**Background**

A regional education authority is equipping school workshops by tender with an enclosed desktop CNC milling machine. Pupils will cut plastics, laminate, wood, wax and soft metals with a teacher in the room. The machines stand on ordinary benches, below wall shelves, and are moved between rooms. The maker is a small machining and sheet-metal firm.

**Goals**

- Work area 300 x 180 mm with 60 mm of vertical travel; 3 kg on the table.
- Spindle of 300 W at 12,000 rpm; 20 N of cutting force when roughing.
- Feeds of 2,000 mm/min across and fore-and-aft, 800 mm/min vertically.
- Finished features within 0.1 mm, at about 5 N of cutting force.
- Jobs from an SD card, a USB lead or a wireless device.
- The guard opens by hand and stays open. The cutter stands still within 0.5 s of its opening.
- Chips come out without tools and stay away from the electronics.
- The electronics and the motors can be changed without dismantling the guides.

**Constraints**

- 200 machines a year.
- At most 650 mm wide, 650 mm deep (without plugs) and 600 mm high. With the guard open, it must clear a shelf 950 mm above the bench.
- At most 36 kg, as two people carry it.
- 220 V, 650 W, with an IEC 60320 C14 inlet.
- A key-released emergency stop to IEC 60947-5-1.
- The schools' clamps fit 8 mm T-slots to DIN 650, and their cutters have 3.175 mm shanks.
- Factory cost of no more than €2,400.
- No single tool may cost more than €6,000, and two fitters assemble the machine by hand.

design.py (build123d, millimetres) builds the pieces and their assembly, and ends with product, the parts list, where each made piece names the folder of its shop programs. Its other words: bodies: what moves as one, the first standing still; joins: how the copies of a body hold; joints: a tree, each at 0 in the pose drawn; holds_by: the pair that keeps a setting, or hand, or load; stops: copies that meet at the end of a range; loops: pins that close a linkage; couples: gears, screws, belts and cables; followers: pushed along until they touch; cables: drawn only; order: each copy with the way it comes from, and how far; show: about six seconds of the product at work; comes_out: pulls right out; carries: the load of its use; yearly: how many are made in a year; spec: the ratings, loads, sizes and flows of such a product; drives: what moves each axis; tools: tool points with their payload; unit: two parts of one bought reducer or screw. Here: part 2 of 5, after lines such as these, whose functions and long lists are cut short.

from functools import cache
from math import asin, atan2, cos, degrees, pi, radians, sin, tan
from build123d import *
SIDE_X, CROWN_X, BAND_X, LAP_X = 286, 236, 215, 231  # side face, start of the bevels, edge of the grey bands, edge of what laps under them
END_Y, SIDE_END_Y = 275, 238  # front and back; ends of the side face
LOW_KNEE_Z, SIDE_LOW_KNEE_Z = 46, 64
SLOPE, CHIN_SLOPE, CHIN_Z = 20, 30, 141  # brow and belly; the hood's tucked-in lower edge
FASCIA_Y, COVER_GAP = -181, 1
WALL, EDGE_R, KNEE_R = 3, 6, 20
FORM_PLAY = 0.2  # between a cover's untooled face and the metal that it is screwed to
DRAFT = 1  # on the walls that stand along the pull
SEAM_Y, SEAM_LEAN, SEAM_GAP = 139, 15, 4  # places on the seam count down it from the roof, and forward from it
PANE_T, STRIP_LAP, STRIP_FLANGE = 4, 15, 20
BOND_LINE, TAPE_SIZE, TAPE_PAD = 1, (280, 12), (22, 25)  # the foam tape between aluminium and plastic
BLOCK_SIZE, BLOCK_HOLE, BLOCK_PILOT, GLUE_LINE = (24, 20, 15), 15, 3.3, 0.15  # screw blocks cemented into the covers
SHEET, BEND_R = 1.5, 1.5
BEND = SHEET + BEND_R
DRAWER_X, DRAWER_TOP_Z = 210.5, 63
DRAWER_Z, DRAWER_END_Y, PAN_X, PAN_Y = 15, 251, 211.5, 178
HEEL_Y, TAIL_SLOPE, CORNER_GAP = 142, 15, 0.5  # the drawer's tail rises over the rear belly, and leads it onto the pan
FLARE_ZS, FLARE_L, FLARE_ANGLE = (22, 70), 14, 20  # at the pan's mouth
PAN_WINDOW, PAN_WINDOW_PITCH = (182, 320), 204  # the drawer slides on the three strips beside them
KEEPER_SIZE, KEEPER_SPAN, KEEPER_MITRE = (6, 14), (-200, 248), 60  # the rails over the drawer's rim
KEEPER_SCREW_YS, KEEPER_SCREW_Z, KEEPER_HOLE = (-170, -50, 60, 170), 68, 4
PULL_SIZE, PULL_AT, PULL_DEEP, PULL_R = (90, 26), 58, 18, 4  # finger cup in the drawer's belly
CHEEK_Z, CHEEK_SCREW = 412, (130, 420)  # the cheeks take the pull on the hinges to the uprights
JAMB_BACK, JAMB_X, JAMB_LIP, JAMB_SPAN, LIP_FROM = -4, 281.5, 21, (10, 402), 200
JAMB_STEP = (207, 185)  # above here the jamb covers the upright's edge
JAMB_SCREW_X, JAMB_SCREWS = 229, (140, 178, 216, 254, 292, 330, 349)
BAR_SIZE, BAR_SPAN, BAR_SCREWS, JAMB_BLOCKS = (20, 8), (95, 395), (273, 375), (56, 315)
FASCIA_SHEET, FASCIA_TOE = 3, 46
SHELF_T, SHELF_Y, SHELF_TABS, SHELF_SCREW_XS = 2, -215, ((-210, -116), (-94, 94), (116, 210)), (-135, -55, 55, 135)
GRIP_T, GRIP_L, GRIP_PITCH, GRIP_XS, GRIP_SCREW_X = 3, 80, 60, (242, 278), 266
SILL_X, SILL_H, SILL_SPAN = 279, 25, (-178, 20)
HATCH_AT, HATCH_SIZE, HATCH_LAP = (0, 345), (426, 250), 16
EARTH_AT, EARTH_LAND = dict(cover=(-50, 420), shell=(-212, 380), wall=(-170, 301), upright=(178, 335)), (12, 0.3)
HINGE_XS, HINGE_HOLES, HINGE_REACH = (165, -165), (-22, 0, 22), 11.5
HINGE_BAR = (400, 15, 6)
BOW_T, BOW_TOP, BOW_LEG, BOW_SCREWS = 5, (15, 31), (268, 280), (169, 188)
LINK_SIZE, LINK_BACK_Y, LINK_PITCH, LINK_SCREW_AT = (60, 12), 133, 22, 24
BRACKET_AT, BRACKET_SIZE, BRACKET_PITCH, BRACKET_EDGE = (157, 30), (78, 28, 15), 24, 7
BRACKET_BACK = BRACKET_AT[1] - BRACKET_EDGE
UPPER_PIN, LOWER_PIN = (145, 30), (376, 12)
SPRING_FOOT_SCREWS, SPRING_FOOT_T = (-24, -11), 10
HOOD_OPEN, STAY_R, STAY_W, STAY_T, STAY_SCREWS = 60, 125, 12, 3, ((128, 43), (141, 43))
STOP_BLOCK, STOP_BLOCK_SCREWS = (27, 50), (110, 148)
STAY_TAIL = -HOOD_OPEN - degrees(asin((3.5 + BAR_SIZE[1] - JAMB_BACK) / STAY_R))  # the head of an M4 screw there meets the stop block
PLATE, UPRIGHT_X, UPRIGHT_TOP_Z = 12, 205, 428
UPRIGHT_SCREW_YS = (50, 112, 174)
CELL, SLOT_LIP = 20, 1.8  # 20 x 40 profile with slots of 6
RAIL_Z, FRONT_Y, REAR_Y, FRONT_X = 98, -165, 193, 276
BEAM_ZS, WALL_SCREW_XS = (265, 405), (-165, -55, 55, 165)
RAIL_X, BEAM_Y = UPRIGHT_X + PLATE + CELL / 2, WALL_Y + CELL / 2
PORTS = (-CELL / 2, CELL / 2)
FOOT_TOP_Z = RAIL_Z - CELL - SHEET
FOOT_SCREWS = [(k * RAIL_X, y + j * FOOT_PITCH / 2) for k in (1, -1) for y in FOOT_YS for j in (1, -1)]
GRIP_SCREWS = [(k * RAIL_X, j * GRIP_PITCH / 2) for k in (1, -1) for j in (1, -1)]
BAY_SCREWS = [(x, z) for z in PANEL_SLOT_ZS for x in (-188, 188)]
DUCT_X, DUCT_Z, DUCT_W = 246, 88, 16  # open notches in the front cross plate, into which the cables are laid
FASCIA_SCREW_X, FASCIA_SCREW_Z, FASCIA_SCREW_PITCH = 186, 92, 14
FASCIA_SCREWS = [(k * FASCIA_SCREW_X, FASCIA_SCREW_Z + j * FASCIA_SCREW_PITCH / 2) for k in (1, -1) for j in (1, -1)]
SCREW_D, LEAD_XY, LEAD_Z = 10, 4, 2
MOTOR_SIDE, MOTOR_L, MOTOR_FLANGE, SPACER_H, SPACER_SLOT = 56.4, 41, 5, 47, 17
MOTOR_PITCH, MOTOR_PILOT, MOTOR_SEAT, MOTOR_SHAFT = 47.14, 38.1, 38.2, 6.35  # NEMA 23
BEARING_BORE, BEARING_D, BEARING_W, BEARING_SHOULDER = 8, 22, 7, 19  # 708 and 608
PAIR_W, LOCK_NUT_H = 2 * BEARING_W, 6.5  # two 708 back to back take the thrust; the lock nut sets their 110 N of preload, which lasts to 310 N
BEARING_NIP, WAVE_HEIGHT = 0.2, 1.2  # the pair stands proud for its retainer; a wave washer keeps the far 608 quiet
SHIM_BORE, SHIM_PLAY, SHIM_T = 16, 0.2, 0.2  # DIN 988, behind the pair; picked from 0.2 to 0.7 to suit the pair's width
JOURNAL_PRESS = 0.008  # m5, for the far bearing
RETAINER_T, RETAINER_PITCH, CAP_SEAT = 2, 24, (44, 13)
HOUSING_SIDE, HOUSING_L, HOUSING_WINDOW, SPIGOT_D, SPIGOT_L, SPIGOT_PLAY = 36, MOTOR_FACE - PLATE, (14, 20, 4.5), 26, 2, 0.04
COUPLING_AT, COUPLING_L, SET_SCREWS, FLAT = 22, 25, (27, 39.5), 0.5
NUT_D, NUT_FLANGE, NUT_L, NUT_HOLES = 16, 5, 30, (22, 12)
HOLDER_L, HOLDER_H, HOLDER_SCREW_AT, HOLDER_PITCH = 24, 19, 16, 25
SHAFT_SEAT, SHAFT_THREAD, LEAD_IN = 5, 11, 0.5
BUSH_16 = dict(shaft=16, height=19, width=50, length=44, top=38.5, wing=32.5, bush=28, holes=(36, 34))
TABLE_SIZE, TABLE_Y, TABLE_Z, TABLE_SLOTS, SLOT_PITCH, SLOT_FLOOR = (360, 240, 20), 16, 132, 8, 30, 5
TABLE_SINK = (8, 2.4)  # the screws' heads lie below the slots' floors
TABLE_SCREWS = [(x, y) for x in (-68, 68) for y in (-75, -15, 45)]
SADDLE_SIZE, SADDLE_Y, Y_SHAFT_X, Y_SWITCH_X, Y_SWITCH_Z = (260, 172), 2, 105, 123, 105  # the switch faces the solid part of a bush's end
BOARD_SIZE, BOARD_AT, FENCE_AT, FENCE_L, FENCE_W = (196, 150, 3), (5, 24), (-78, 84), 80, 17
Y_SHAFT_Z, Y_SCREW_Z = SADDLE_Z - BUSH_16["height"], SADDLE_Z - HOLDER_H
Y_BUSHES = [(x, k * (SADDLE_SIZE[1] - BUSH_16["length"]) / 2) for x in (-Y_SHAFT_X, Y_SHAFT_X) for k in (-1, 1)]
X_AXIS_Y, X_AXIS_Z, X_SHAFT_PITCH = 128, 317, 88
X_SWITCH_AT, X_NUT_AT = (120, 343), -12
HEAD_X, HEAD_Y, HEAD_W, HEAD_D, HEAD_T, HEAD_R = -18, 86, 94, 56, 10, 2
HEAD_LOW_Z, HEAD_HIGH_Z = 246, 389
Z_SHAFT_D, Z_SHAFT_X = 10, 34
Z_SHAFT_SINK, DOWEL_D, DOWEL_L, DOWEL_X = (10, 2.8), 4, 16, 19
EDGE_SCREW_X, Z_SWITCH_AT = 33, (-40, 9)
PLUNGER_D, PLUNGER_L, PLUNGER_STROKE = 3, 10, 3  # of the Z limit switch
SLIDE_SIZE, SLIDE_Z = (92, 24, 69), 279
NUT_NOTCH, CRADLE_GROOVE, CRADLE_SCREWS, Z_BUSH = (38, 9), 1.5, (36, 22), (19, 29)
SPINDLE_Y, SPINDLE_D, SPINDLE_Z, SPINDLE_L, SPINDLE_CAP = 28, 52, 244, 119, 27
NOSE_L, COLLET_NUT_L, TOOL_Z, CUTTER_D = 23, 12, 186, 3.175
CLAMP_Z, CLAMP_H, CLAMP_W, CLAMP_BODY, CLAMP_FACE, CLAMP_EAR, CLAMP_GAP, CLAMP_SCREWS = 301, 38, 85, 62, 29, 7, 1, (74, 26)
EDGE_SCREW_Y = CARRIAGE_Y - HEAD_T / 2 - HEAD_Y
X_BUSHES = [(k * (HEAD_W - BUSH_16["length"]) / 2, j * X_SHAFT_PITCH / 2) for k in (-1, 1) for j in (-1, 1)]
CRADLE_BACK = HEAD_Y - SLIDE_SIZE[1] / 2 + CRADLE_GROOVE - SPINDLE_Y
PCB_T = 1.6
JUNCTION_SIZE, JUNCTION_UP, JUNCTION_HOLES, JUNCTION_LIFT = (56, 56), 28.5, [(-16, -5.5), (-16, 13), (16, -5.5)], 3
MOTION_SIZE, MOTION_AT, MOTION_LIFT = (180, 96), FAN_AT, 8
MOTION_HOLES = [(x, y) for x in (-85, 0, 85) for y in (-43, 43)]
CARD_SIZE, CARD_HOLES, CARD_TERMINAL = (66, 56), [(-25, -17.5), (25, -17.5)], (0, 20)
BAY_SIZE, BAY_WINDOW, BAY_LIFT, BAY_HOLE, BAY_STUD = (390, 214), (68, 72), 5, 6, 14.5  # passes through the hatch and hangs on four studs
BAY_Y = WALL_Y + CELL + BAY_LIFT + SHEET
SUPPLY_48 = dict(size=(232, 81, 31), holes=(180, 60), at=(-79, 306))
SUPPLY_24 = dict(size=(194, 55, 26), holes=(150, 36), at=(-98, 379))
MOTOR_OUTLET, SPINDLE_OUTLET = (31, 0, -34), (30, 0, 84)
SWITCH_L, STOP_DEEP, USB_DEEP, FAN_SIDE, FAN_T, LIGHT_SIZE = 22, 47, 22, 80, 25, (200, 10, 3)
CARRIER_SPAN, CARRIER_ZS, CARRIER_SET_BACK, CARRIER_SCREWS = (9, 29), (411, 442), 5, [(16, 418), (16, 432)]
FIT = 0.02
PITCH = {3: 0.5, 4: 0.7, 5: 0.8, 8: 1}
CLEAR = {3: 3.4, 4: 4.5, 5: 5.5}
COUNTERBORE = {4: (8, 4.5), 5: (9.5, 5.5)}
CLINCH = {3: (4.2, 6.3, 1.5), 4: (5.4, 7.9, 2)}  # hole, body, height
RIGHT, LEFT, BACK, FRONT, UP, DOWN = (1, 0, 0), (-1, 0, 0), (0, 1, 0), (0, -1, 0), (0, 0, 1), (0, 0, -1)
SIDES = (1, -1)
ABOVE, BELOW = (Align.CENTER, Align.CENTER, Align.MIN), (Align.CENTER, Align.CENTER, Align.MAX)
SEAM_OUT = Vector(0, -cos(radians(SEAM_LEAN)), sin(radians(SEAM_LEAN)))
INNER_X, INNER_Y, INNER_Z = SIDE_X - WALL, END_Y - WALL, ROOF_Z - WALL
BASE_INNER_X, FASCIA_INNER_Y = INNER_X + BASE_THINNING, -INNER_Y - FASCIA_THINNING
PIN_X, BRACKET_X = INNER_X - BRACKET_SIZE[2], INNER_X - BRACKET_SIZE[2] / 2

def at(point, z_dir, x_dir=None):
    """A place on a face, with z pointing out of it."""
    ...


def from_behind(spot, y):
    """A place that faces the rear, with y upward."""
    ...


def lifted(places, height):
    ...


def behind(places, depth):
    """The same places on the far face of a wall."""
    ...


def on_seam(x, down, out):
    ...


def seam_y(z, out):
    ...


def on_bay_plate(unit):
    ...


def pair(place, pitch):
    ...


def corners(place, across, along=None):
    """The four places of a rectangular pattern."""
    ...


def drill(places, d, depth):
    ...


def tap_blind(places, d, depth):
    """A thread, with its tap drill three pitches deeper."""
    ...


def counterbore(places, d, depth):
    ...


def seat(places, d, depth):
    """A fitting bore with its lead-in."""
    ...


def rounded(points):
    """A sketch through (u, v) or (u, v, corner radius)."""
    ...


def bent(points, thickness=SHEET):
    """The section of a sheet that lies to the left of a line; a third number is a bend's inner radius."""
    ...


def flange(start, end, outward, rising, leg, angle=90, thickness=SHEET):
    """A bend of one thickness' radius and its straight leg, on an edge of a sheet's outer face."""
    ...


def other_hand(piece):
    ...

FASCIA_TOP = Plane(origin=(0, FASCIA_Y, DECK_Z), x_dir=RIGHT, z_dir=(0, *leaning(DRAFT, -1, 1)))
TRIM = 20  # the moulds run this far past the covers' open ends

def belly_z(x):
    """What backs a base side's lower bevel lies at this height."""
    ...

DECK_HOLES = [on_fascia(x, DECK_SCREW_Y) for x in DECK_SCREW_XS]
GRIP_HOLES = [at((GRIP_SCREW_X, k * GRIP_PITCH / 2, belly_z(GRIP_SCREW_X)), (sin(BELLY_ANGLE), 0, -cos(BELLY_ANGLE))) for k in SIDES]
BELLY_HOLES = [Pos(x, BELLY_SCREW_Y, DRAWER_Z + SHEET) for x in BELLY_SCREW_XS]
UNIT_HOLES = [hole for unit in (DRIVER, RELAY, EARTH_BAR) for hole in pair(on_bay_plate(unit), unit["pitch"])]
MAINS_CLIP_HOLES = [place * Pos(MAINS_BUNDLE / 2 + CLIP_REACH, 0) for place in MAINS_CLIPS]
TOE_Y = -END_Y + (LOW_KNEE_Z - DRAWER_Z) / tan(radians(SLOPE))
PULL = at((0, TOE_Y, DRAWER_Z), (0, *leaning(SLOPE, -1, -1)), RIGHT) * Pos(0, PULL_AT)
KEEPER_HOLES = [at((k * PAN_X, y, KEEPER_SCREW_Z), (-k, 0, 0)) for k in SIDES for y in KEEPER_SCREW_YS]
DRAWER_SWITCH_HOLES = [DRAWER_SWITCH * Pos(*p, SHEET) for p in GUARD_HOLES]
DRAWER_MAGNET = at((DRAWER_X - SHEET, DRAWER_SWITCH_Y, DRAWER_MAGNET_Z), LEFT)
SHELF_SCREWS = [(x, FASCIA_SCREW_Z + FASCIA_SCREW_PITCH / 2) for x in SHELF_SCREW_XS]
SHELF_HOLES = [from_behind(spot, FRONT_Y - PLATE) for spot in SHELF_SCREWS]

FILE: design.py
def make_bay_plate():
    """Carries the supplies, the motion board, the spindle driver, the safety relay and the earth bar"""
    with BuildPart() as plate:
        with BuildSketch(Plane(from_behind(HATCH_AT, BAY_Y))):
            RectangleRounded(*BAY_SIZE, 3)
        extrude(amount=-SHEET)
        with BuildSketch(Plane(from_behind(MOTION_AT, BAY_Y))), GridLocations(MOTION_HOLES[-1][0], 0, 2, 1):
            RectangleRounded(*BAY_WINDOW, 8)  # lets air to the back of the board
        extrude(amount=-SHEET, mode=Mode.SUBTRACT)
        drill([from_behind((x, z), BAY_Y) for x, z in BAY_SCREWS], BAY_HOLE, SHEET)
        for supply in (SUPPLY_48, SUPPLY_24):
            drill(corners(on_bay_plate(supply), *supply["holes"]), CLEAR[3], SHEET)
        drill([*UNIT_HOLES, *(from_behind(MOTION_AT, BAY_Y) * Pos(*p) for p in MOTION_HOLES)], CLINCH[3][0], SHEET)
        drill(MAINS_CLIP_HOLES[1:], 4, SHEET)
    return plate.part


def make_bottom_pan():
    """The drawer's runway, clamped between the feet and the rails"""
    half = [(PAN_X + SHEET, DRAWER_Z - SHEET), (PAN_X + SHEET, FOOT_TOP_Z), (RAIL_X + CELL / 2, FOOT_TOP_Z)]
    with BuildPart() as pan:
        extrude(Plane.XZ * bent([*((-x, z) for x, z in half[::-1]), *half]), amount=PAN_Y, both=True)
        for k in SIDES:
            flange(*((k * PAN_X, -PAN_Y - COVER_GAP, z) for z in FLARE_ZS), FRONT, (k, 0, 0), FLARE_L, FLARE_ANGLE)
        with BuildSketch(Plane.XY.offset(DRAWER_Z)), GridLocations(PAN_WINDOW_PITCH, 0, 2, 1):
            RectangleRounded(*PAN_WINDOW, 20)
        extrude(amount=-SHEET, mode=Mode.SUBTRACT)
        drill([Pos(x, y, FOOT_TOP_Z + SHEET) for x, y in (*FOOT_SCREWS, *GRIP_SCREWS)], CLEAR[5], SHEET)
        drill(BELLY_HOLES, CLEAR[4], 2 * SHEET)
        drill(KEEPER_HOLES, CLINCH[3][0], SHEET)
        drill(DRAWER_SWITCH_HOLES, CLEAR[3], SHEET)
    return pan.part


def make_drawer_rail():
    """Holds the drawer's rim down and covers the gap beside it; its holes leave it room to expand"""
    (width, height), (front, rear) = KEEPER_SIZE, KEEPER_SPAN
    with BuildPart() as rail:
        extrude(Plane.YZ * rounded([(front + height * tan(radians(KEEPER_MITRE)), 0), (rear, 0), (rear, height), (front, height)]), amount=width / 2, both=True)
        along = [*KEEPER_SCREW_YS, *(hole.position.Y for hole in DRAWER_SWITCH_HOLES)]
        drill([at((width / 2, y, KEEPER_SCREW_Z - DRAWER_TOP_Z), RIGHT) for y in along], KEEPER_HOLE, width)
    return rail.part


def drawer_line(inset):
    """The corners of the drawer's front, floor and tail in (y, z), this far inside their outer face."""
    def shift(angle):
        return inset * tan(radians(angle / 2))

    tail = DRAWER_Z + (DRAWER_END_Y - HEEL_Y) * tan(radians(TAIL_SLOPE))
    return [(inset - END_Y, LOW_KNEE_Z + shift(90 - SLOPE)), (TOE_Y + shift(SLOPE), DRAWER_Z + inset),
            (HEEL_Y - shift(TAIL_SLOPE), DRAWER_Z + inset), (DRAWER_END_Y - inset, tail + shift(90 - TAIL_SLOPE))]


def make_chip_drawer():
    """Lies under the whole work space. Its sides stand on the sloping ends of its floor, and these seams are filled with sealant"""
    floor, rim, low, knee_r = DRAWER_X - BEND, DRAWER_TOP_Z - COVER_GAP, DRAWER_Z + BEND + SHEET, 12.5
    with BuildPart() as drawer:
        knee, *others = drawer_line(0)
        extrude(Plane.YZ * bent([(-END_Y, DRAWER_TOP_Z), (*knee, knee_r), *others, (DRAWER_END_Y, rim)]), amount=DRAWER_X, both=True)
        knee, toe, heel, tail = drawer_line(SHEET + CORNER_GAP)
        side = rounded([(knee[0], rim), (*knee, knee_r - CORNER_GAP), (toe[0] - (low - toe[1]) / tan(radians(SLOPE)), low),
                        (heel[0] + (low - heel[1]) / tan(radians(TAIL_SLOPE)), low), (*tail, BEND_R), (tail[0], rim)])
        for k in SIDES:
            with Locations((k * DRAWER_X, (TOE_Y + HEEL_Y) / 2, DRAWER_Z)):
                Box(2 * BEND, HEEL_Y - TOE_Y, 2 * BEND, mode=Mode.SUBTRACT)
            with Locations(*[Pos(k * DRAWER_X, y, DRAWER_Z) * Rot(slope, 0, 0) for y, slope in ((TOE_Y, -SLOPE), (HEEL_Y, TAIL_SLOPE))]):
                Box(2 * BEND, 2 * SHEET, 2 * BEND, mode=Mode.SUBTRACT)  # bend reliefs
            flange((k * floor, TOE_Y + SHEET, DRAWER_Z), (k * floor, HEEL_Y - SHEET, DRAWER_Z), (k, 0, 0), UP, BEND)
            extrude(Plane.YZ.offset(k * DRAWER_X) * side, amount=SHEET, dir=(-k, 0, 0))
        with BuildSketch(Plane(PULL)):
            RectangleRounded(*PULL_SIZE, PULL_R)
        extrude(amount=-SHEET, mode=Mode.SUBTRACT)
        drill([DRAWER_MAGNET], 4, SHEET)
    return drawer.part


@cache
def make_jamb_right():
    """Closes the side behind the hood; the window overlaps its lip."""
    top, bottom = JAMB_SPAN
    inside, edge, face = UPRIGHT_X + PLATE + 0.5, JAMB_X - BEND, JAMB_BACK + SHEET
    with BuildPart() as jamb:
        plane = Plane(origin=on_seam(0, 0, JAMB_BACK), x_dir=RIGHT, z_dir=-SEAM_OUT)
        outline = [(JAMB_STEP[0], top, 2), (CROWN_X + 4, top), (edge, top + 26), (edge, bottom), (inside, bottom, 2), (inside, JAMB_STEP[1], 2), (*JAMB_STEP, 2)]
        extrude(plane * rounded(outline), amount=SHEET, dir=SEAM_OUT)
        flange(on_seam(edge, LIP_FROM, JAMB_BACK), on_seam(edge, bottom, JAMB_BACK), RIGHT, SEAM_OUT, JAMB_LIP - JAMB_BACK - BEND)
        holes = [*((JAMB_SCREW_X, s) for s in JAMB_SCREWS), *((INNER_X - GLUE_LINE - BLOCK_HOLE, s) for s in JAMB_BLOCKS),
                 *((PIN_X + SPRING_FOOT_T / 2, LOWER_PIN[0] + s) for s in SPRING_FOOT_SCREWS)]
        drill([at(on_seam(x, s, face), SEAM_OUT) for x, s in holes], CLEAR[4], SHEET)
        with BuildSketch(plane), Locations((PIN_X - STAY_T / 2, STAY_R)):
            RectangleRounded(STAY_T + 2, STAY_W + 3, 1)
        extrude(amount=-SHEET, mode=Mode.SUBTRACT)
    return jamb.part


def make_jamb_left():
    return other_hand(make_jamb_right())


def make_jamb_bar():
    """Along y down the seam; z = 0 is the middle of its thickness."""
    width, thick = BAR_SIZE
    with BuildPart() as bar:
        with Locations((0, sum(BAR_SPAN) / 2, 0)):
            Box(width, BAR_SPAN[1] - BAR_SPAN[0], thick, align=(Align.MIN, Align.CENTER, Align.CENTER))
        drill([Pos(JAMB_SCREW_X - UPRIGHT_X - PLATE, s, thick / 2) for s in JAMB_SCREWS], 4, thick)
        drill([at((width, s, 0), RIGHT) for s in (*STOP_BLOCK_SCREWS, *BAR_SCREWS)], CLEAR[4], width)
    return bar.part


def make_stop_block():
    """Bolted through the jamb bar to the upright; takes the stay's pull when the hood is wide open"""
    with BuildPart() as block:
        with Locations((0, sum(STOP_BLOCK_SCREWS) / 2, 0)):
            Box(*STOP_BLOCK, BAR_SIZE[1], align=(Align.MIN, Align.CENTER, Align.CENTER))
        drill([at((STOP_BLOCK[0], s, 0), RIGHT) for s in STOP_BLOCK_SCREWS], CLEAR[4], STOP_BLOCK[0])
    return block.part


def make_sill():
    """An angle on the deck that keeps chips from the gap under the window."""
    with BuildPart() as sill:
        section = rounded([(0, 0), (15, 0), (15, SHEET), (SHEET, SHEET), (SHEET, SILL_H), (0, SILL_H)])
        extrude(section, amount=(SILL_SPAN[1] - SILL_SPAN[0]) / 2, both=True)
    return sill.part


def make_fascia_bracket():
    """A strut from the front cross plate to the fascia's face, which takes the blow on the stop button"""
    reach = FRONT_Y - PLATE - SHELF_T - FASCIA_INNER_Y - BOND_LINE - FASCIA_SHEET
    with BuildPart() as bracket:
        extrude(bent([(-11, 0), (18, 0, FASCIA_SHEET), (18, reach, FASCIA_SHEET), (FASCIA_TOE, reach)], FASCIA_SHEET), amount=FASCIA_SCREW_PITCH, both=True)
        drill([at((0, 0, k * FASCIA_SCREW_PITCH / 2), FRONT) for k in SIDES], CLINCH[4][0], FASCIA_SHEET)
    return bracket.part


def make_fascia_shelf():
    """An angle on the front cross plate; the fascia's deck lies on it and is screwed down"""
    angle, top = 90 + DRAFT, FASCIA_TOP.offset(-WALL - FORM_PLAY)
    corner = (FRONT_Y - PLATE - top.origin.Y) / cos(radians(DRAFT))
    edge = corner - 2 * SHELF_T * tan(radians(angle / 2))
    with BuildPart() as shelf:
        with BuildSketch(top), Locations((0, edge - SHELF_T)):
            Rectangle(2 * SHELF_TABS[-1][1], edge - SHELF_T + FASCIA_Y - SHELF_Y, align=(Align.CENTER, Align.MAX))
        extrude(amount=-SHELF_T)
        for tab in SHELF_TABS:
            flange(*(top.from_local_coords((x, edge)) for x in tab), top.y_dir, -top.z_dir, 2 * CELL - BEND, angle, SHELF_T)
        drill(lifted(DECK_HOLES, -WALL - FORM_PLAY), CLINCH[3][0], SHELF_T)
        drill(SHELF_HOLES, CLINCH[4][0], SHELF_T)
        drill([from_behind(spot, FRONT_Y - PLATE) for spot in FASCIA_SCREWS], CLEAR[4], SHELF_T)
    return shelf.part


def make_grip_bracket():
    """Backs a base side between its feet, where the machine is lifted, and takes that load to the rail"""
    (web, tip), under = GRIP_XS, FOOT_TOP_Z - GRIP_T
    with BuildPart() as bracket:
        extrude(Plane.XZ * bent([(RAIL_X - CELL / 2, under), (web, under, GRIP_T), (web, belly_z(web), GRIP_T), (tip, belly_z(tip))], GRIP_T), amount=GRIP_L / 2, both=True)
        drill([Pos(x, y, FOOT_TOP_Z) for x, y in GRIP_SCREWS[:2]], CLEAR[5], GRIP_T)
        drill(GRIP_HOLES, CLINCH[4][0], GRIP_T)
    return bracket.part


# ================================================================ hood fittings
def make_hinge_bar():
    with BuildPart() as bar:
        Box(*HINGE_BAR, align=BELOW)
        drill([Pos(x, 0) for x in HINGE_XS], 4, HINGE_BAR[2])
        drill([Pos(x + u, 0) for x in HINGE_XS for u in HINGE_HOLES[::2]], CLEAR[4], HINGE_BAR[2])
    return bar.part


def link_holes(x):
    return pair(at(on_seam(x, LINK_SCREW_AT, BRACKET_BACK - BOW_T), SEAM_OUT, RIGHT), LINK_PITCH)


def make_bow_link():
    """Bolts the bow to a hinge, so that the thrust of the gas springs and the pull of the stays pass through no bond"""
    (width, height), top = LINK_SIZE, INNER_Z - PANE_T - HINGE_BAR[2]
    with BuildPart() as link:
        section = rounded([(LINK_BACK_Y, top - height), (LINK_BACK_Y, top), *((seam_y(z, BRACKET_BACK - BOW_T), z) for z in (top, top - height))])
        extrude(Plane.YZ * section, amount=width / 2, both=True)
        drill([Pos(u, SEAM_Y - HINGE_REACH, top) for u in HINGE_HOLES[::2]], 4, height)
        drill([Pos(0, SEAM_Y - HINGE_REACH, top)], CLEAR[4], height)
        tap_blind(link_holes(0), 4, 8.5)
    return link.part


def make_spring_bracket():
    """Screwed to a window; x runs down the seam and y forward. Its holes go through, so that it fits both sides."""
    length, width, thick = BRACKET_SIZE
    with BuildPart() as bracket:
        front = width - BRACKET_EDGE
        extrude(rounded([(-length / 2, -BRACKET_EDGE, 2), (length / 2, -BRACKET_EDGE, 2), (length / 2 - 2, front, 3), (2 - length / 2, front, 3)]), amount=thick / 2, both=True)
        drill([Pos(k * BRACKET_PITCH, 0, thick / 2) for k in (-1, 0, 1)], 4, thick)
        for spots, d in (([UPPER_PIN], 5), (STAY_SCREWS, 4)):
            drill([Pos(down - BRACKET_AT[0], out - BRACKET_AT[1], thick / 2) for down, out in spots], d, thick)
        drill([at((down - BRACKET_AT[0], front, 0), BACK) for down in BOW_SCREWS], CLEAR[4], width)
    return bracket.part


def make_hood_bow():
    """Ties the two spring brackets together under the roof, so that springs and stays can't twist the windows"""
    (top, under), (inside, outside), end = BOW_TOP, BOW_LEG, BRACKET_AT[0] + BRACKET_SIZE[0] / 2
    half = [(CROWN_X + 2, top, 8), (outside, 43, 8), (outside, end, 2), (inside, end, 2), (inside, 52, 8), (CROWN_X - 2, under, 8)]
    with BuildPart() as bow:
        extrude(rounded([*half, *((-x, s, r) for x, s, r in half[::-1])]), amount=BOW_T, dir=UP)
        drill([Pos(k * BRACKET_X, s, BOW_T) for k in SIDES for s in BOW_SCREWS], 4, BOW_T)
        drill([hole for x in HINGE_XS for hole in pair(Pos(x, LINK_SCREW_AT, BOW_T), LINK_PITCH)], CLEAR[4], BOW_T)
    return bow.part


def make_hood_stay():
    """A quadrant about the hinge that runs through the jamb and ends the hood's swing"""
    first, last = (Vector(*p) for p in STAY_SCREWS)
    with BuildPart() as stay:
        with BuildSketch():
            with BuildLine(mode=Mode.PRIVATE):
                arc = CenterArc((0, 0), STAY_R, STAY_TAIL, degrees(asin(BRACKET_AT[1] / STAY_R)) - STAY_TAIL)
            SlotArc(arc, STAY_W)
            for start, end in ((arc @ 1, first), (first, last)):
                SlotCenterPoint((start + end) / 2, end, STAY_W)
            with Locations(first, last, arc @ 0):
                Circle(CLEAR[4] / 2, mode=Mode.SUBTRACT)
        extrude(amount=STAY_T / 2, both=True)
    return stay.part


def make_spring_foot():
    """Holds a gas spring's lower pin on the jamb"""
    sole, heel = JAMB_BACK + SHEET - LOWER_PIN[1], SPRING_FOOT_SCREWS[0] - 6
    with BuildPart() as foot:
        extrude(rounded([(heel, sole), (8, sole), (8, 8, 6), (-8, 8, 6), (heel, 0, 2)]), amount=SPRING_FOOT_T / 2, both=True)
        drill([Pos(0, 0, SPRING_FOOT_T / 2)], 5, SPRING_FOOT_T)
        tap_blind([at((s, sole, 0), FRONT) for s in SPRING_FOOT_SCREWS], 4, 8)
    return foot.part


# ================================================================ frame
def profile_section():
    """20 x 40 slotted profile with two screw ports."""
    slot = [(3.1, 1), (3.1, -SLOT_LIP), (5.5, -SLOT_LIP), (5.5, -3.4), (2.8, -6.1)]
    void = [(2.8, 6.1), (6.6, 2.3), (8.2, 2.3), (8.2, -2.3), (6.6, -2.3), (2.8, -6.1)]
    with BuildSketch(mode=Mode.PRIVATE) as section:
        RectangleRounded(CELL, 2 * CELL, 1.5)
        with Locations(*[Rot(0, 0, half) * Pos(0, CELL / 2) * Rot(0, 0, turn) * Pos(0, CELL / 2) for half in (0, 180) for turn in (-90, 0, 90)]):
            Polygon(*[(-x, y) for x, y in slot], *slot[::-1], align=None, mode=Mode.SUBTRACT)
        Polygon(*[(-x, y) for x, y in void], *void[::-1], align=None, mode=Mode.SUBTRACT)
        with Locations(*[(0, y) for y in PORTS]):
            Circle((5 - PITCH[5]) / 2, mode=Mode.SUBTRACT)
    return section.sketch


def profile(length):
    with BuildPart() as bar:
        extrude(profile_section(), amount=length / 2, both=True)
        drill([at((0, y, k * length / 2), (0, 0, k)) for y in PORTS for k in SIDES], 5, 16)
    return bar.part


def make_base_rail():
    return profile(REAR_Y - FRONT_Y)


def make_gantry_beam():
    return profile(2 * UPRIGHT_X)


def motor_end(inside, turn=0):
    """A plate's seats for the bearing housing on this face and the motor on the other."""
    outside = inside * Pos(0, 0, -PLATE) * Rot(180, 0, 0)
    seat([inside], SPIGOT_D, PLATE)
    seat([outside], MOTOR_SEAT, 2)
    drill(corners(inside, RETAINER_PITCH), 3, PLATE)
    drill(corners(inside * Rot(0, 0, turn), MOTOR_PITCH), 5, PLATE)


def floating_end(inside, thickness):
    """The blind seat of the far bearing and its wave washer, in an end plate that comes off."""
    seat([inside], BEARING_D, BEARING_W + WAVE_HEIGHT)
    drill([inside], SCREW_D, thickness)


def shaft_ends(places, d):
    seat(places, d, SHAFT_SEAT)
    drill(places, CLEAR[5], PLATE)


def upright(hand):
    """The inner face lies on x = 0; the front edge leans with the seam. The back edge is bolted to the rear cross plate, which squares X to Y."""
    inward, bottom = (-hand, 0, 0), RAIL_Z - CELL
    with BuildPart() as plate:
        outline = rounded([(seam_y(bottom, JAMB_BACK), bottom, 3), (REAR_Y, bottom, 3), (REAR_Y, UPRIGHT_TOP_Z, 3), (seam_y(UPRIGHT_TOP_Z, JAMB_BACK), UPRIGHT_TOP_Z, 3)])
        extrude(Plane.YZ * outline, amount=PLATE, dir=(hand, 0, 0))
        counterbore([at((0, y, RAIL_Z + z), inward) for y in UPRIGHT_SCREW_YS for z in PORTS], 5, PLATE)
        tap_blind([at((hand * PLATE / 2, REAR_Y, RAIL_Z), BACK)], 5, 15)
        drill([at((0, BEAM_Y, beam + z), inward) for beam in BEAM_ZS for z in PORTS], CLEAR[5], PLATE)
        drill([at(on_seam(0, s, JAMB_BACK - BAR_SIZE[1] / 2), inward) for s in (*STOP_BLOCK_SCREWS, *BAR_SCREWS)], 4, PLATE)
        drill([at((0, *CHEEK_SCREW), inward)], 4, PLATE)
        shaft_ends([at((0, X_AXIS_Y, X_AXIS_Z + k * X_SHAFT_PITCH / 2), inward) for k in SIDES], BUSH_16["shaft"])
        screw = at((0, X_AXIS_Y, X_AXIS_Z), inward, FRONT)
        if hand > 0:
            motor_end(screw, SEAM_LEAN)
        else:
            seat([screw, *behind([screw], PLATE)], BEARING_D, PLATE)  # the X screw leaves this way with its far bearing
            drill(corners(screw, RETAINER_PITCH), 3, PLATE)
            drill([at((0, *X_SWITCH_AT), inward)], 8, PLATE)
            drill([at((0, *EARTH_AT["upright"]), inward)], 4, PLATE)
            drill([at((-PLATE, *EARTH_AT["upright"]), LEFT)], *EARTH_LAND)  # left bare
    return plate.part


def make_upright_right():
    return upright(1)


def make_upright_left():
    return upright(-1)


def cross_plate(end):
    """The inner face lies on y = 0. The rear plate is raised round the motor"""
    inward = (0, -end, 0)
    edge = [(RAIL_X + CELL / 2 if end > 0 else FRONT_X, RAIL_Z + k * CELL, 3) for k in (-1, 1)]
    if end > 0:
        edge = [(32, Y_SCREW_Z - 29, 7), (44, RAIL_Z - CELL, 7), *edge, (44, RAIL_Z + CELL, 7), (32, Y_SCREW_Z + 29, 7)]
    else:
        notch = [(RAIL_Z - CELL, 2), (DUCT_Z + DUCT_W / 2, 7)]
        edge = [*((DUCT_X - k * DUCT_W / 2, z, r) for k in SIDES for z, r in notch[::k]), *edge]
    with BuildPart() as plate:
        extrude(Plane.XZ * rounded([*edge, *((-x, z, r) for x, z, r in edge[::-1])]), amount=PLATE, dir=(0, end, 0))
        drill([at((k * RAIL_X, 0, RAIL_Z + z), inward) for k in SIDES for z in PORTS], CLEAR[5], PLATE)
        shaft_ends([at((k * Y_SHAFT_X, 0, Y_SHAFT_Z), inward) for k in SIDES], BUSH_16["shaft"])
        screw = at((0, 0, Y_SCREW_Z), inward, DOWN)
        if end > 0:
            motor_end(screw)
            drill([at((Y_SWITCH_X, 0, Y_SWITCH_Z), inward)], 8, PLATE)
            drill([at((k * (UPRIGHT_X + PLATE / 2), 0, RAIL_Z), inward) for k in SIDES], CLEAR[5], PLATE)
            tap_blind([at((k * (RAIL_X + CELL / 2), PLATE / 2, RAIL_Z), (k, 0, 0)) for k in SIDES], 4, 9)  # for the cable clips
        else:
            floating_end(screw, PLATE)
            drill([at((x, 0, z), inward) for x, z in (*FASCIA_SCREWS, *SHELF_SCREWS, *((k * (BASE_INNER_X - BLOCK_HOLE), RAIL_Z) for k in SIDES))], CLEAR[4], PLATE)
    return plate.part


def make_front_plate():
    return cross_plate(-1)


def make_rear_plate():
    return cross_plate(1)


# ================================================================ guides and drives
def shaft(d, span):
    length = span + 2 * SHAFT_SEAT
    with BuildPart() as rod:
        Cylinder(d / 2, length)
        chamfer(rod.edges().filter_by(GeomType.CIRCLE), LEAD_IN)
        tap_blind([at((0, 0, k * length / 2), (0, 0, k)) for k in SIDES], 5, SHAFT_THREAD)
    return rod.part


def make_x_shaft():
    return shaft(BUSH_16["shaft"], 2 * UPRIGHT_X)


def make_y_shaft():
    return shaft(BUSH_16["shaft"], REAR_Y - FRONT_Y)


def make_z_shaft():
    return shaft(Z_SHAFT_D, HEAD_HIGH_Z - HEAD_LOW_Z)


def make_bearing_housing():
    """Holds the thrust bearings of X or Y; the coupling's screws are reached through its window."""
    with BuildPart() as housing:
        with BuildSketch(Plane.XY.offset(BEARING_NIP)):
            RectangleRounded(HOUSING_SIDE, HOUSING_SIDE, 3)
        extrude(amount=HOUSING_L - BEARING_NIP)
        rod(SPIGOT_D - SPIGOT_PLAY, HOUSING_L, HOUSING_L + SPIGOT_L)
        chamfer(housing.edges().group_by(Axis.Z)[-1], 0.3)
        drill([Pos(0, 0, HOUSING_L + SPIGOT_L)], BEARING_D, HOUSING_L + SPIGOT_L - PAIR_W - WALL)
        seat([at((0, 0, BEARING_NIP), DOWN)], BEARING_D, PAIR_W + SHIM_T - BEARING_NIP)
        drill([at((0, 0, 0), DOWN)], BEARING_SHOULDER, HOUSING_L)
        drill(corners(Pos(0, 0, HOUSING_L), RETAINER_PITCH), CLEAR[3], HOUSING_L)
        extrude(Plane.YZ * rounded(housing_window()), amount=HOUSING_SIDE / 2, dir=RIGHT, mode=Mode.SUBTRACT)
    return housing.part


def housing_window(inset=0):
    width, start, radius = HOUSING_WINDOW
    half, end = width / 2 - inset, HOUSING_L + HEAD_T
    return [(-half, end), (-half, start + inset, radius - inset), (half, start + inset, radius - inset), (half, end)]


def make_bearing_retainer():
    with BuildPart() as retainer:
        with BuildSketch():
            RectangleRounded(RETAINER_PITCH + 9, RETAINER_PITCH + 9, 4.5)
            Circle(BEARING_SHOULDER / 2, mode=Mode.SUBTRACT)
            with GridLocations(RETAINER_PITCH, RETAINER_PITCH, 2, 2):
                Circle(CLEAR[3] / 2, mode=Mode.SUBTRACT)
        extrude(amount=RETAINER_T)
    return retainer.part


def make_bearing_cap():
    """Clamps the thrust bearings of Z in the top plate, and centres the motor spacer on them"""
    height = BEARING_W + RETAINER_T
    with BuildPart() as cap:
        rod(CAP_SEAT[0] - SPIGOT_PLAY, 0, height)
        seat([at((0, 0, 0), DOWN)], BEARING_D, BEARING_W + SHIM_T)
        drill([Pos(0, 0, height)], BEARING_SHOULDER, height)
        drill(corners(Pos(0, 0, height), RETAINER_PITCH), CLEAR[3], height)
    return cap.part

def make_nut_holder():
    """The nut's flange seats on z = 0; the sole lies at -y"""
    with BuildPart() as holder:
        half = HOUSING_SIDE / 2
        extrude(rounded([(-half, -HOLDER_H), (half, -HOLDER_H), (half, 13, 8), (-half, 13, 8)]), amount=HOLDER_L, dir=DOWN)
        seat([Pos()], NUT_D, HOLDER_L)
        tap_blind(corners(Pos(), *NUT_HOLES), 3, 7)
        tap_blind([at((k * HOLDER_PITCH / 2, -HOLDER_H, -HOLDER_SCREW_AT), FRONT) for k in SIDES], 4, 10)
    return holder.part


# ================================================================ table
def saddle_windows():
    with BuildSketch(Plane.XY.offset(PLATE), mode=Mode.PRIVATE) as windows:
        with GridLocations(0, 96, 1, 2):
            RectangleRounded(104, 44, 8)
        with GridLocations(196, 0, 2, 1):
            RectangleRounded(32, 76, 8)
    return windows.sketch


def make_saddle():
    """Joins the four Y bushes and the nut under the table"""
    with BuildPart() as saddle:
        with BuildSketch():
            RectangleRounded(SADDLE_SIZE[0] + 4, SADDLE_SIZE[1] + 6, 3)
            with Locations((0, SADDLE_SIZE[1] / 2 + TRIM - 4)):
                RectangleRounded(110, 2 * TRIM, 7, mode=Mode.SUBTRACT)  # clears the rear plate
        extrude(amount=PLATE)
        extrude(saddle_windows(), amount=-PLATE, mode=Mode.SUBTRACT)
        counterbore([p for x, y in Y_BUSHES for p in corners(Pos(x, y, PLATE), *BUSH_16["holes"])], 5, PLATE)
        counterbore([Pos(k * HOLDER_PITCH / 2, 0, PLATE) for k in SIDES], 4, PLATE)
        drill([Pos(x, y + TABLE_Y - SADDLE_Y, PLATE) for x, y in TABLE_SCREWS], 4, PLATE)
    return saddle.part


def table_section(skim=0):
    """Stock bed profile with T-slots to DIN 650, size 8, for M6 nuts to DIN 508; the skim is milled off both its faces."""
    depth, height = TABLE_SIZE[1:]
    standing = (Align.CENTER, Align.MIN)
    with BuildSketch(mode=Mode.PRIVATE) as section:
        with Locations((0, -skim)):
            Rectangle(depth, height + 2 * skim, align=standing)
        chamfer(section.vertices(), 0.5 + skim)
        for width, bottom, top, count in ((8.1, SLOT_FLOOR, height + skim, TABLE_SLOTS), (14.5, SLOT_FLOOR, SLOT_FLOOR + 7, TABLE_SLOTS), (10, 3, height - 3, TABLE_SLOTS - 1)):
            with Locations((0, bottom)), GridLocations(SLOT_PITCH, 0, count, 1):
                Rectangle(width, top - bottom, align=standing, mode=Mode.SUBTRACT)
    return section.sketch


def make_table():
    with BuildPart() as table:
        extrude(Plane.YZ * table_section(), amount=TABLE_SIZE[0] / 2, both=True)
        floors = [Pos(x, y, SLOT_FLOOR) for x, y in TABLE_SCREWS]
        drill(floors, CLEAR[4], SLOT_FLOOR)
        drill(floors, *TABLE_SINK)
    return table.part


def make_spoilboard():
    with BuildPart() as board:
        Box(*BOARD_SIZE, align=ABOVE)
    return board.part


def make_fence():
    """A corner that locates blanks on the spoilboard."""
    with BuildPart() as fence:
        outline = rounded([(0, 0), (0, -FENCE_L), (FENCE_W, -FENCE_L), (FENCE_W, -FENCE_W), (FENCE_L, -FENCE_W), (FENCE_L, 0)])
        extrude(outline, amount=BOARD_SIZE[2], dir=UP)
    return fence.part


# ================================================================ head
def make_carriage_plate():
    """The back face lies on y = 0, and the X screw at z = 0."""
    low, high = HEAD_LOW_Z - X_AXIS_Z, HEAD_HIGH_Z - X_AXIS_Z
    with BuildPart() as plate:
        with Locations((0, 0, low)):
            Box(HEAD_W, HEAD_T, high - low, align=(Align.CENTER, Align.MAX, Align.MIN))
        counterbore([p for x, z in X_BUSHES for p in corners(at((x, -HEAD_T, z), FRONT, UP), *BUSH_16["holes"])], 5, HEAD_T)
        with Locations(*[(k * HEAD_W / 2, -HEAD_T, j * X_SHAFT_PITCH / 2 + i * BUSH_16["holes"][0] / 2) for k in SIDES for j in SIDES for i in SIDES]):
            Box(BUSH_16["length"] - BUSH_16["holes"][1], 2 * COUNTERBORE[5][1], COUNTERBORE[5][0], mode=Mode.SUBTRACT)  # the outer counterbores open to the edge
        counterbore([at((X_NUT_AT - HOLDER_SCREW_AT, -HEAD_T, k * HOLDER_PITCH / 2), FRONT) for k in SIDES], 4, HEAD_T)
        tap_blind([at((k * EDGE_SCREW_X, -HEAD_T / 2, z), way) for k in SIDES for z, way in ((low, DOWN), (high, UP))], 4, 12)
        dowels = [at((k * DOWEL_X, -HEAD_T / 2, z), way) for k in SIDES for z, way in ((low, DOWN), (high, UP))]
        drill(dowels, DOWEL_D, DOWEL_L / 2 + 1)
        with Locations(*lifted(dowels, -DOWEL_L / 2 - 1)):
            Cone(0, DOWEL_D / 2 - 0.1, 0.3 * DOWEL_D, align=BELOW, mode=Mode.SUBTRACT)
    return plate.part


def head_plate(top):
    """The face toward the slide lies on z = 0."""
    out = 1 if top else -1
    inward, outward = (0, 0, -out), (0, 0, out)
    with BuildPart() as plate:
        with BuildSketch():
            RectangleRounded(HEAD_W, HEAD_D, HEAD_R)
        extrude(amount=out * HEAD_T)
        shaft_ends([at((k * Z_SHAFT_X, 0, 0), inward) for k in SIDES], Z_SHAFT_D)
        drill([at((k * Z_SHAFT_X, 0, out * HEAD_T), outward) for k in SIDES], *Z_SHAFT_SINK)
        seat([at((k * DOWEL_X, EDGE_SCREW_Y, 0), inward) for k in SIDES], DOWEL_D, HEAD_T)
        counterbore([at((k * EDGE_SCREW_X, EDGE_SCREW_Y, out * HEAD_T), outward) for k in SIDES], 4, HEAD_T)
        if top:
            face = Pos(0, 0, HEAD_T)
            seat([face], BEARING_D, BEARING_W - BEARING_NIP)
            drill([face], BEARING_SHOULDER, HEAD_T)
            drill(corners(face, RETAINER_PITCH), 3, HEAD_T)
            drill(corners(face, MOTOR_PITCH), 5, HEAD_T)
            drill([face * Pos(*Z_SWITCH_AT)], 8, HEAD_T)
        else:
            floating_end(Pos(), HEAD_T)
    return plate.part


def make_top_plate():
    return head_plate(True)


def make_bottom_plate():
    return head_plate(False)


def make_motor_spacer():
    with BuildPart() as spacer:
        with BuildSketch():
            RectangleRounded(HEAD_D, HEAD_D, HEAD_R)
            Rectangle(SPACER_SLOT, HEAD_D, align=(Align.CENTER, Align.MAX), mode=Mode.SUBTRACT)
            Circle(MOTOR_SEAT / 2, mode=Mode.SUBTRACT)
        extrude(amount=SPACER_H)
        seat([at((0, 0, 0), DOWN)], *CAP_SEAT)
        drill(corners(Pos(0, 0, SPACER_H), MOTOR_PITCH), CLEAR[5], SPACER_H)
        tap_blind([at((HEAD_D / 2, y, JUNCTION_UP + z), RIGHT) for y, z in JUNCTION_HOLES], 3, 7)
        tap_blind([at((x, HEAD_D / 2, z - HEAD_HIGH_Z - HEAD_T), BACK) for x, z in CARRIER_SCREWS], 4, 9)  # for the chain carrier
    return spacer.part


def make_z_slide():
    width, thick, height = SLIDE_SIZE
    with BuildPart() as slide:
        with BuildSketch():
            Rectangle(width, thick)
            with Locations((0, -thick / 2)):
                Rectangle(CLAMP_BODY, 2 * CRADLE_GROOVE, mode=Mode.SUBTRACT)  # keeps the cradle parallel to the guides
        extrude(amount=height)
        with Locations((0, 0, height)):
            Box(NUT_NOTCH[0], thick, NUT_NOTCH[1], align=BELOW, mode=Mode.SUBTRACT)
        seat([at((k * Z_SHAFT_X, 0, z), way) for k in SIDES for z, way in ((height, UP), (0, DOWN))], Z_BUSH[0], height / 2)
        floor = Pos(0, 0, height - NUT_NOTCH[1])
        seat([floor], NUT_D, height)
        tap_blind(corners(floor, *NUT_HOLES), 3, 7)
        counterbore(corners(from_behind((0, CLAMP_Z - SLIDE_Z), thick / 2), *CRADLE_SCREWS), 4, thick)
    return slide.part


def clamp_half(edge):
    """One half of the spindle clamp, from the corners of its right side."""
    extrude(rounded([*edge, *((-p[0], *p[1:]) for p in edge[::-1])]), amount=CLAMP_H / 2, both=True)
    Cylinder(SPINDLE_D / 2, CLAMP_H, mode=Mode.SUBTRACT)


def make_spindle_cradle():
    tongue = (CLAMP_BODY - 0.1) / 2
    with BuildPart() as cradle:
        clamp_half([(CLAMP_W / 2, CLAMP_GAP / 2), (CLAMP_W / 2, HEAD_T, 1), (tongue, HEAD_T, 6.5), (tongue, CRADLE_BACK, 0.5)])
        drill(corners(at((0, 0, 0), FRONT, RIGHT), *CLAMP_SCREWS), 4, CRADLE_BACK)
        tap_blind(corners(from_behind((0, 0), CRADLE_BACK), *CRADLE_SCREWS), 4, 9)
    return cradle.part


def make_spindle_cap():
    with BuildPart() as cap:
        clamp_half([(CLAMP_FACE / 2, -CLAMP_BODY / 2), (CLAMP_BODY / 2 - 1, -CLAMP_EAR, 6.5), (CLAMP_W / 2, -CLAMP_EAR, 1), (CLAMP_W / 2, -CLAMP_GAP / 2)])
        drill(corners(from_behind((0, 0), 0), *CLAMP_SCREWS), CLEAR[4], CLAMP_EAR)
    return cap.part


# ================================================================ circuit boards
def bare_board(size, holes, d):
    with BuildPart() as board:
        Box(*size, PCB_T, align=ABOVE)
        drill([Pos(*p, PCB_T) for p in holes], d, PCB_T)
    return board.part


def make_motion_board():
    return bare_board(MOTION_SIZE, MOTION_HOLES, 3.2)


def make_junction_board():
    return bare_board(JUNCTION_SIZE, JUNCTION_HOLES, 3.2)


def make_card_board():
    return bare_board(CARD_SIZE, CARD_HOLES, 4.3)


# ================================================================ bought parts
def rod(d, low, high, mode=Mode.ADD):
    with Locations((0, 0, low)):
        Cylinder(d / 2, high - low, align=ABOVE, mode=mode)


def hexagon(across, low, high, mode=Mode.ADD):
    with BuildSketch(Plane.XY.offset(low), mode=Mode.PRIVATE) as outline:
        RegularPolygon(across / 2, 6, major_radius=False)
    extrude(outline.sketch, amount=high - low, mode=mode)


def countersunk_head(mode):
    """M3 to ISO 10642."""
    Cone(1.5, 3.36, 1.86, align=BELOW, mode=mode)


@cache
def make_screw(name):
    standard, size = name.split()
    d, length = map(float, size.lstrip("M").split("x"))
    head, high, key = {"ISO4762": {3: (5.5, 3, 2.5), 4: (7, 4, 3), 5: (8.5, 5, 4)}, "ISO7380": {3: (5.7, 1.65, 2), 4: (7.6, 2.2, 2.5), 5: (9.5, 2.75, 3)},
                       "ISO4026": {4: (0, 0, 2), 5: (0, 0, 2.5)}, "ISO10642": {3: (0, 0, 2)}, "TAPPING": {4.2: (8, 3.1, 3)}}[standard][d]
    with BuildPart() as screw:
        rod(d, -length, 0)
        if standard == "ISO10642":
            countersunk_head(Mode.ADD)
        if head:
            rod(head, 0, high)
            chamfer(screw.edges().sort_by(Axis.Z)[-1], high * (0.1 if standard == "ISO4762" else 0.6))
        hexagon(key, high / 2 if head else -key, high, Mode.SUBTRACT)
    return screw.part


def make_sleeve(bore, outside, length):
    with BuildPart() as sleeve:
        rod(outside, 0, length)
        rod(bore, 0, length, Mode.SUBTRACT)
    return sleeve.part


def make_nut(d, across, high):
    with BuildPart() as nut:
        hexagon(across, 0, high)
        rod(d, 0, high, Mode.SUBTRACT)
    return nut.part


def make_lock_nut(d):
    """ISO 10511."""
    across, body, collar, high = {4: (7, 3.2, 6.6, 5), 5: (8, 4.7, 7.5, 6.2)}[d]
    with BuildPart() as nut:
        hexagon(across, 0, body)
        rod(collar, 0, high)
        chamfer(nut.edges().sort_by(Axis.Z)[-1], 0.5)
        rod(d, 0, high, Mode.SUBTRACT)
    return nut.part


def make_clinch_nut(d):
    hole, body, high = CLINCH[d]
    with BuildPart() as nut:
        rod(body, 0, high)
        rod(hole, -0.9, 0)
        rod(d, -0.9, high, Mode.SUBTRACT)
    return nut.part


def make_slot_nut():
    """The profile's face lies on z = 0, its slot along x."""
    half = [(2.95, -0.8), (2.95, -SLOT_LIP), (5, -SLOT_LIP), (5, -3.4), (2.8, -5.6)]
    with BuildPart() as nut:
        extrude(Plane.YZ * rounded([*half, *((-y, z) for y, z in half[::-1])]), amount=6, both=True)
        drill([Pos()], 5, 6)
    return nut.part


def make_stepper_body():
    with BuildPart() as body:
        Box(MOTOR_SIDE, MOTOR_SIDE, MOTOR_L, align=BELOW)
        fillet(body.edges().filter_by(Axis.Z), 4)
        with BuildSketch(Plane.XY.offset(-MOTOR_FLANGE)), GridLocations(MOTOR_SIDE, MOTOR_SIDE, 2, 2):
            RectangleRounded(19, 19, 4.8)
        extrude(amount=-MOTOR_L, mode=Mode.SUBTRACT)
        with Locations(MOTOR_OUTLET):
            Box(4, 12, 8, align=(Align.MAX, Align.CENTER, Align.CENTER))
        rod(MOTOR_PILOT, 0, 1.6)
        rod(MOTOR_SHAFT + 0.1, 3 - MOTOR_L, 1.6, Mode.SUBTRACT)
        drill(corners(Pos(), MOTOR_PITCH), 5.1, MOTOR_FLANGE)
    return body.part


def flat_on_shaft(low, high):
    with Locations((MOTOR_SHAFT / 2 - FLAT, 0, low)):
        Box(FLAT, MOTOR_SHAFT, high - low, align=(Align.MIN, Align.CENTER, Align.MIN), mode=Mode.SUBTRACT)


def make_stepper_shaft():
    with BuildPart() as rotor:
        rod(MOTOR_SHAFT, 3.1 - MOTOR_L, 21)
        flat_on_shaft(6, 21)
    return rotor.part


def make_coupling():
    with BuildPart() as coupling:
        rod(19, 0, COUPLING_L)
        rod(MOTOR_SHAFT, 0, COUPLING_L, Mode.SUBTRACT)
        with Locations(*[Rot(0, 0, 90 * k) * Pos(6, 0, 10.2 + 1.5 * k) for k in range(4)]):
            Box(19, 19, 0.5, mode=Mode.SUBTRACT)  # the slits that let it flex
        drill([at((9.5, 0, z - COUPLING_AT), RIGHT) for z in SET_SCREWS], 4, 9.5)
    return coupling.part


def make_lead_screw(length):
    with BuildPart() as screw:
        rod(SCREW_D, -length, 0)
        rod(BEARING_BORE, -length - BEARING_W, PAIR_W + LOCK_NUT_H + 1)
        rod(BEARING_BORE + JOURNAL_PRESS, -length - BEARING_W, -length)
        rod(MOTOR_SHAFT, 0, COUPLING_AT + 10)
        flat_on_shaft(COUPLING_AT, COUPLING_AT + 10)
    return screw.part


def make_lead_nut():
    with BuildPart() as nut:
        with BuildSketch():
            Circle(17)
            Rectangle(34, 22, mode=Mode.INTERSECT)
        extrude(amount=NUT_FLANGE)
        rod(NUT_D - 0.1, NUT_FLANGE - NUT_L, 0)
        drill([Pos(0, 0, NUT_FLANGE)], SCREW_D, NUT_L)
        drill(corners(Pos(0, 0, NUT_FLANGE), *NUT_HOLES), CLEAR[3], NUT_FLANGE)
    return nut.part


def make_bearing_outer_ring():
    with BuildPart() as ring:
        rod(BEARING_D, 0, BEARING_W)
        rod(12.6, 0, BEARING_W, Mode.SUBTRACT)
        drill([Pos(0, 0, BEARING_W), at((0, 0, 0), DOWN)], BEARING_SHOULDER, 0.3)  # the seals lie below the faces
    return ring.part


def make_wave_washer():
    rise = (WAVE_HEIGHT - 0.3) / 2
    rims = [Edge.make_spline([(r * cos(radians(a)), r * sin(radians(a)), rise + rise * cos(radians(3 * a))) for a in range(0, 360, 10)], periodic=True) for r in (8.9, 10.8)]
    with BuildPart() as washer:
        extrude(Face.make_surface_from_curves(*rims), amount=0.3, dir=UP)
    return washer.part


def make_housed_bush(shaft, height, width, length, top, wing, bush, holes):
    half = [(width / 2, 0), (width / 2, wing), (0.45 * bush, wing), (0.35 * bush, top)]
    ends = [at((0, k * length / 2, height), (0, k, 0)) for k in SIDES]
    with BuildPart() as block:
        extrude(Plane.XZ * rounded([*half, *((-x, z) for x, z in half[::-1])]), amount=length / 2, both=True)
        drill(ends, bush, 3)
        drill(ends[:1], shaft + 0.04, length)
        drill(corners(at((0, 0, 0), DOWN, RIGHT), *holes), 4.3, top)
        drill(corners(at((0, 0, 0), DOWN, RIGHT), *holes), 5, 13)
    return block.part


def make_home_switch():
    """The sensing face lies on z = 0."""
    with BuildPart() as switch:
        rod(8, 0, SWITCH_L - 4)
        rod(5.5, 0, SWITCH_L)
    return switch.part


def make_limit_switch_body():
    """Z homes by touch, because the carriage plate stands too near for an inductive switch"""
    with BuildPart() as body:
        add(make_home_switch())
        rod(PLUNGER_D + 0.1, 0, PLUNGER_L, Mode.SUBTRACT)
    return body.part


def make_limit_switch_plunger():
    with BuildPart() as plunger:
        rod(PLUNGER_D, -PLUNGER_STROKE, PLUNGER_L - PLUNGER_STROKE)
        fillet(plunger.edges().sort_by(Axis.Z)[0], 1)
    return plunger.part


def make_spindle_body():
    with BuildPart() as body:
        rod(SPINDLE_D, 0, SPINDLE_L - SPINDLE_CAP)
        chamfer(body.edges().filter_by(GeomType.CIRCLE), 0.8)
        rod(SPINDLE_D - 2, 1, SPINDLE_L)
        fillet(body.edges().sort_by(Axis.Z)[-1], 1.5)
        drill([Rot(0, 0, a) * Pos(16, 0, SPINDLE_L) for a in range(0, 360, 45)], 8, 6)  # the fan's air inlets
        with Locations(at(SPINDLE_OUTLET, RIGHT)):
            Cylinder(4.5, 8, align=BELOW)
        rod(8.1, 0, SPINDLE_L - SPINDLE_CAP, Mode.SUBTRACT)
    return body.part


def collet_cone(mode):
    """ER8 to DIN 6499: 8 degrees a side."""
    with Locations((0, 0, 2 - NOSE_L - COLLET_NUT_L)):
        Cone(4.25, 4.25 - 12 * tan(radians(8)), 12, align=ABOVE, mode=mode)


def make_spindle_shaft():
    with BuildPart() as rotor:
        rod(8, -1, SPINDLE_L - SPINDLE_CAP - 0.1)
        rod(12, 0.5 - NOSE_L, -0.2)
        rod(10, -NOSE_L - 7, -1)
        collet_cone(Mode.SUBTRACT)
        rod(4, -NOSE_L, 8 - NOSE_L, Mode.SUBTRACT)
        with Locations((6, 0, -16), (-6, 0, -16)):
            Box(2, 12, 6, mode=Mode.SUBTRACT)  # spanner flats
    return rotor.part


def make_collet():
    with BuildPart() as collet:
        collet_cone(Mode.ADD)
        rod(CUTTER_D - FIT, -NOSE_L - COLLET_NUT_L, 0, Mode.SUBTRACT)
        with Locations(*[Rot(0, 0, 45 * k) * Pos(0, 0, 6.5 + 3 * (k % 2) - NOSE_L - COLLET_NUT_L) for k in range(4)]):
            Box(10, 0.3, 12, mode=Mode.SUBTRACT)  # slit from either end in turn
    return collet.part


def make_collet_nut():
    end = -NOSE_L - COLLET_NUT_L
    with BuildPart() as nut:
        rod(12, end, -NOSE_L)
        chamfer(nut.edges().sort_by(Axis.Z)[0], 1.5)
        rod(10, end + 2, -NOSE_L, Mode.SUBTRACT)
        rod(6, end, -NOSE_L, Mode.SUBTRACT)
        with Locations((0, 0, end)), PolarLocations(5.5, 6):
            Box(2, 1.6, 1.6, align=ABOVE, mode=Mode.SUBTRACT)  # for the spanner
    return nut.part


def make_cutter():
    with BuildPart() as cutter:
        Cone(0.3, CUTTER_D / 2, 5, align=ABOVE)
        rod(CUTTER_D, 5, 38)
        Box(CUTTER_D, CUTTER_D, 10, align=(Align.CENTER, Align.MIN, Align.MIN), mode=Mode.SUBTRACT)
    return cutter.part


def make_hinge_leaf(hand):
    """The fixed leaf (-1) lies at -x and carries the pin."""
    with BuildPart() as leaf:
        with Locations((hand * 11.65, 0, 0)):
            Box(16.7, 60, SHEET, align=ABOVE)
        for y in (-12, 12) if hand > 0 else (-24, 0, 24):
            with Locations((hand * 2, y, 0)):
                Box(4, 11.85, SHEET, align=ABOVE)
            with Locations(at((0, y, WALL), BACK)):
                Cylinder(WALL, 11.85)
        with Locations(at((0, 0, WALL), BACK)):
            Cylinder(1.43 if hand > 0 else 1.4, 59, mode=Mode.SUBTRACT if hand > 0 else Mode.ADD)
        drill([Pos(hand * HINGE_REACH, y, SHEET) for y in HINGE_HOLES], CLEAR[4], SHEET)
    return leaf.part


def spring_eye():
    with Locations(at((0, 0, 0), RIGHT)):
        Cylinder(6, 6)
    Box(6, 10, 16, align=ABOVE)
    drill([at((3, 0, 0), RIGHT)], 6.1, 6)
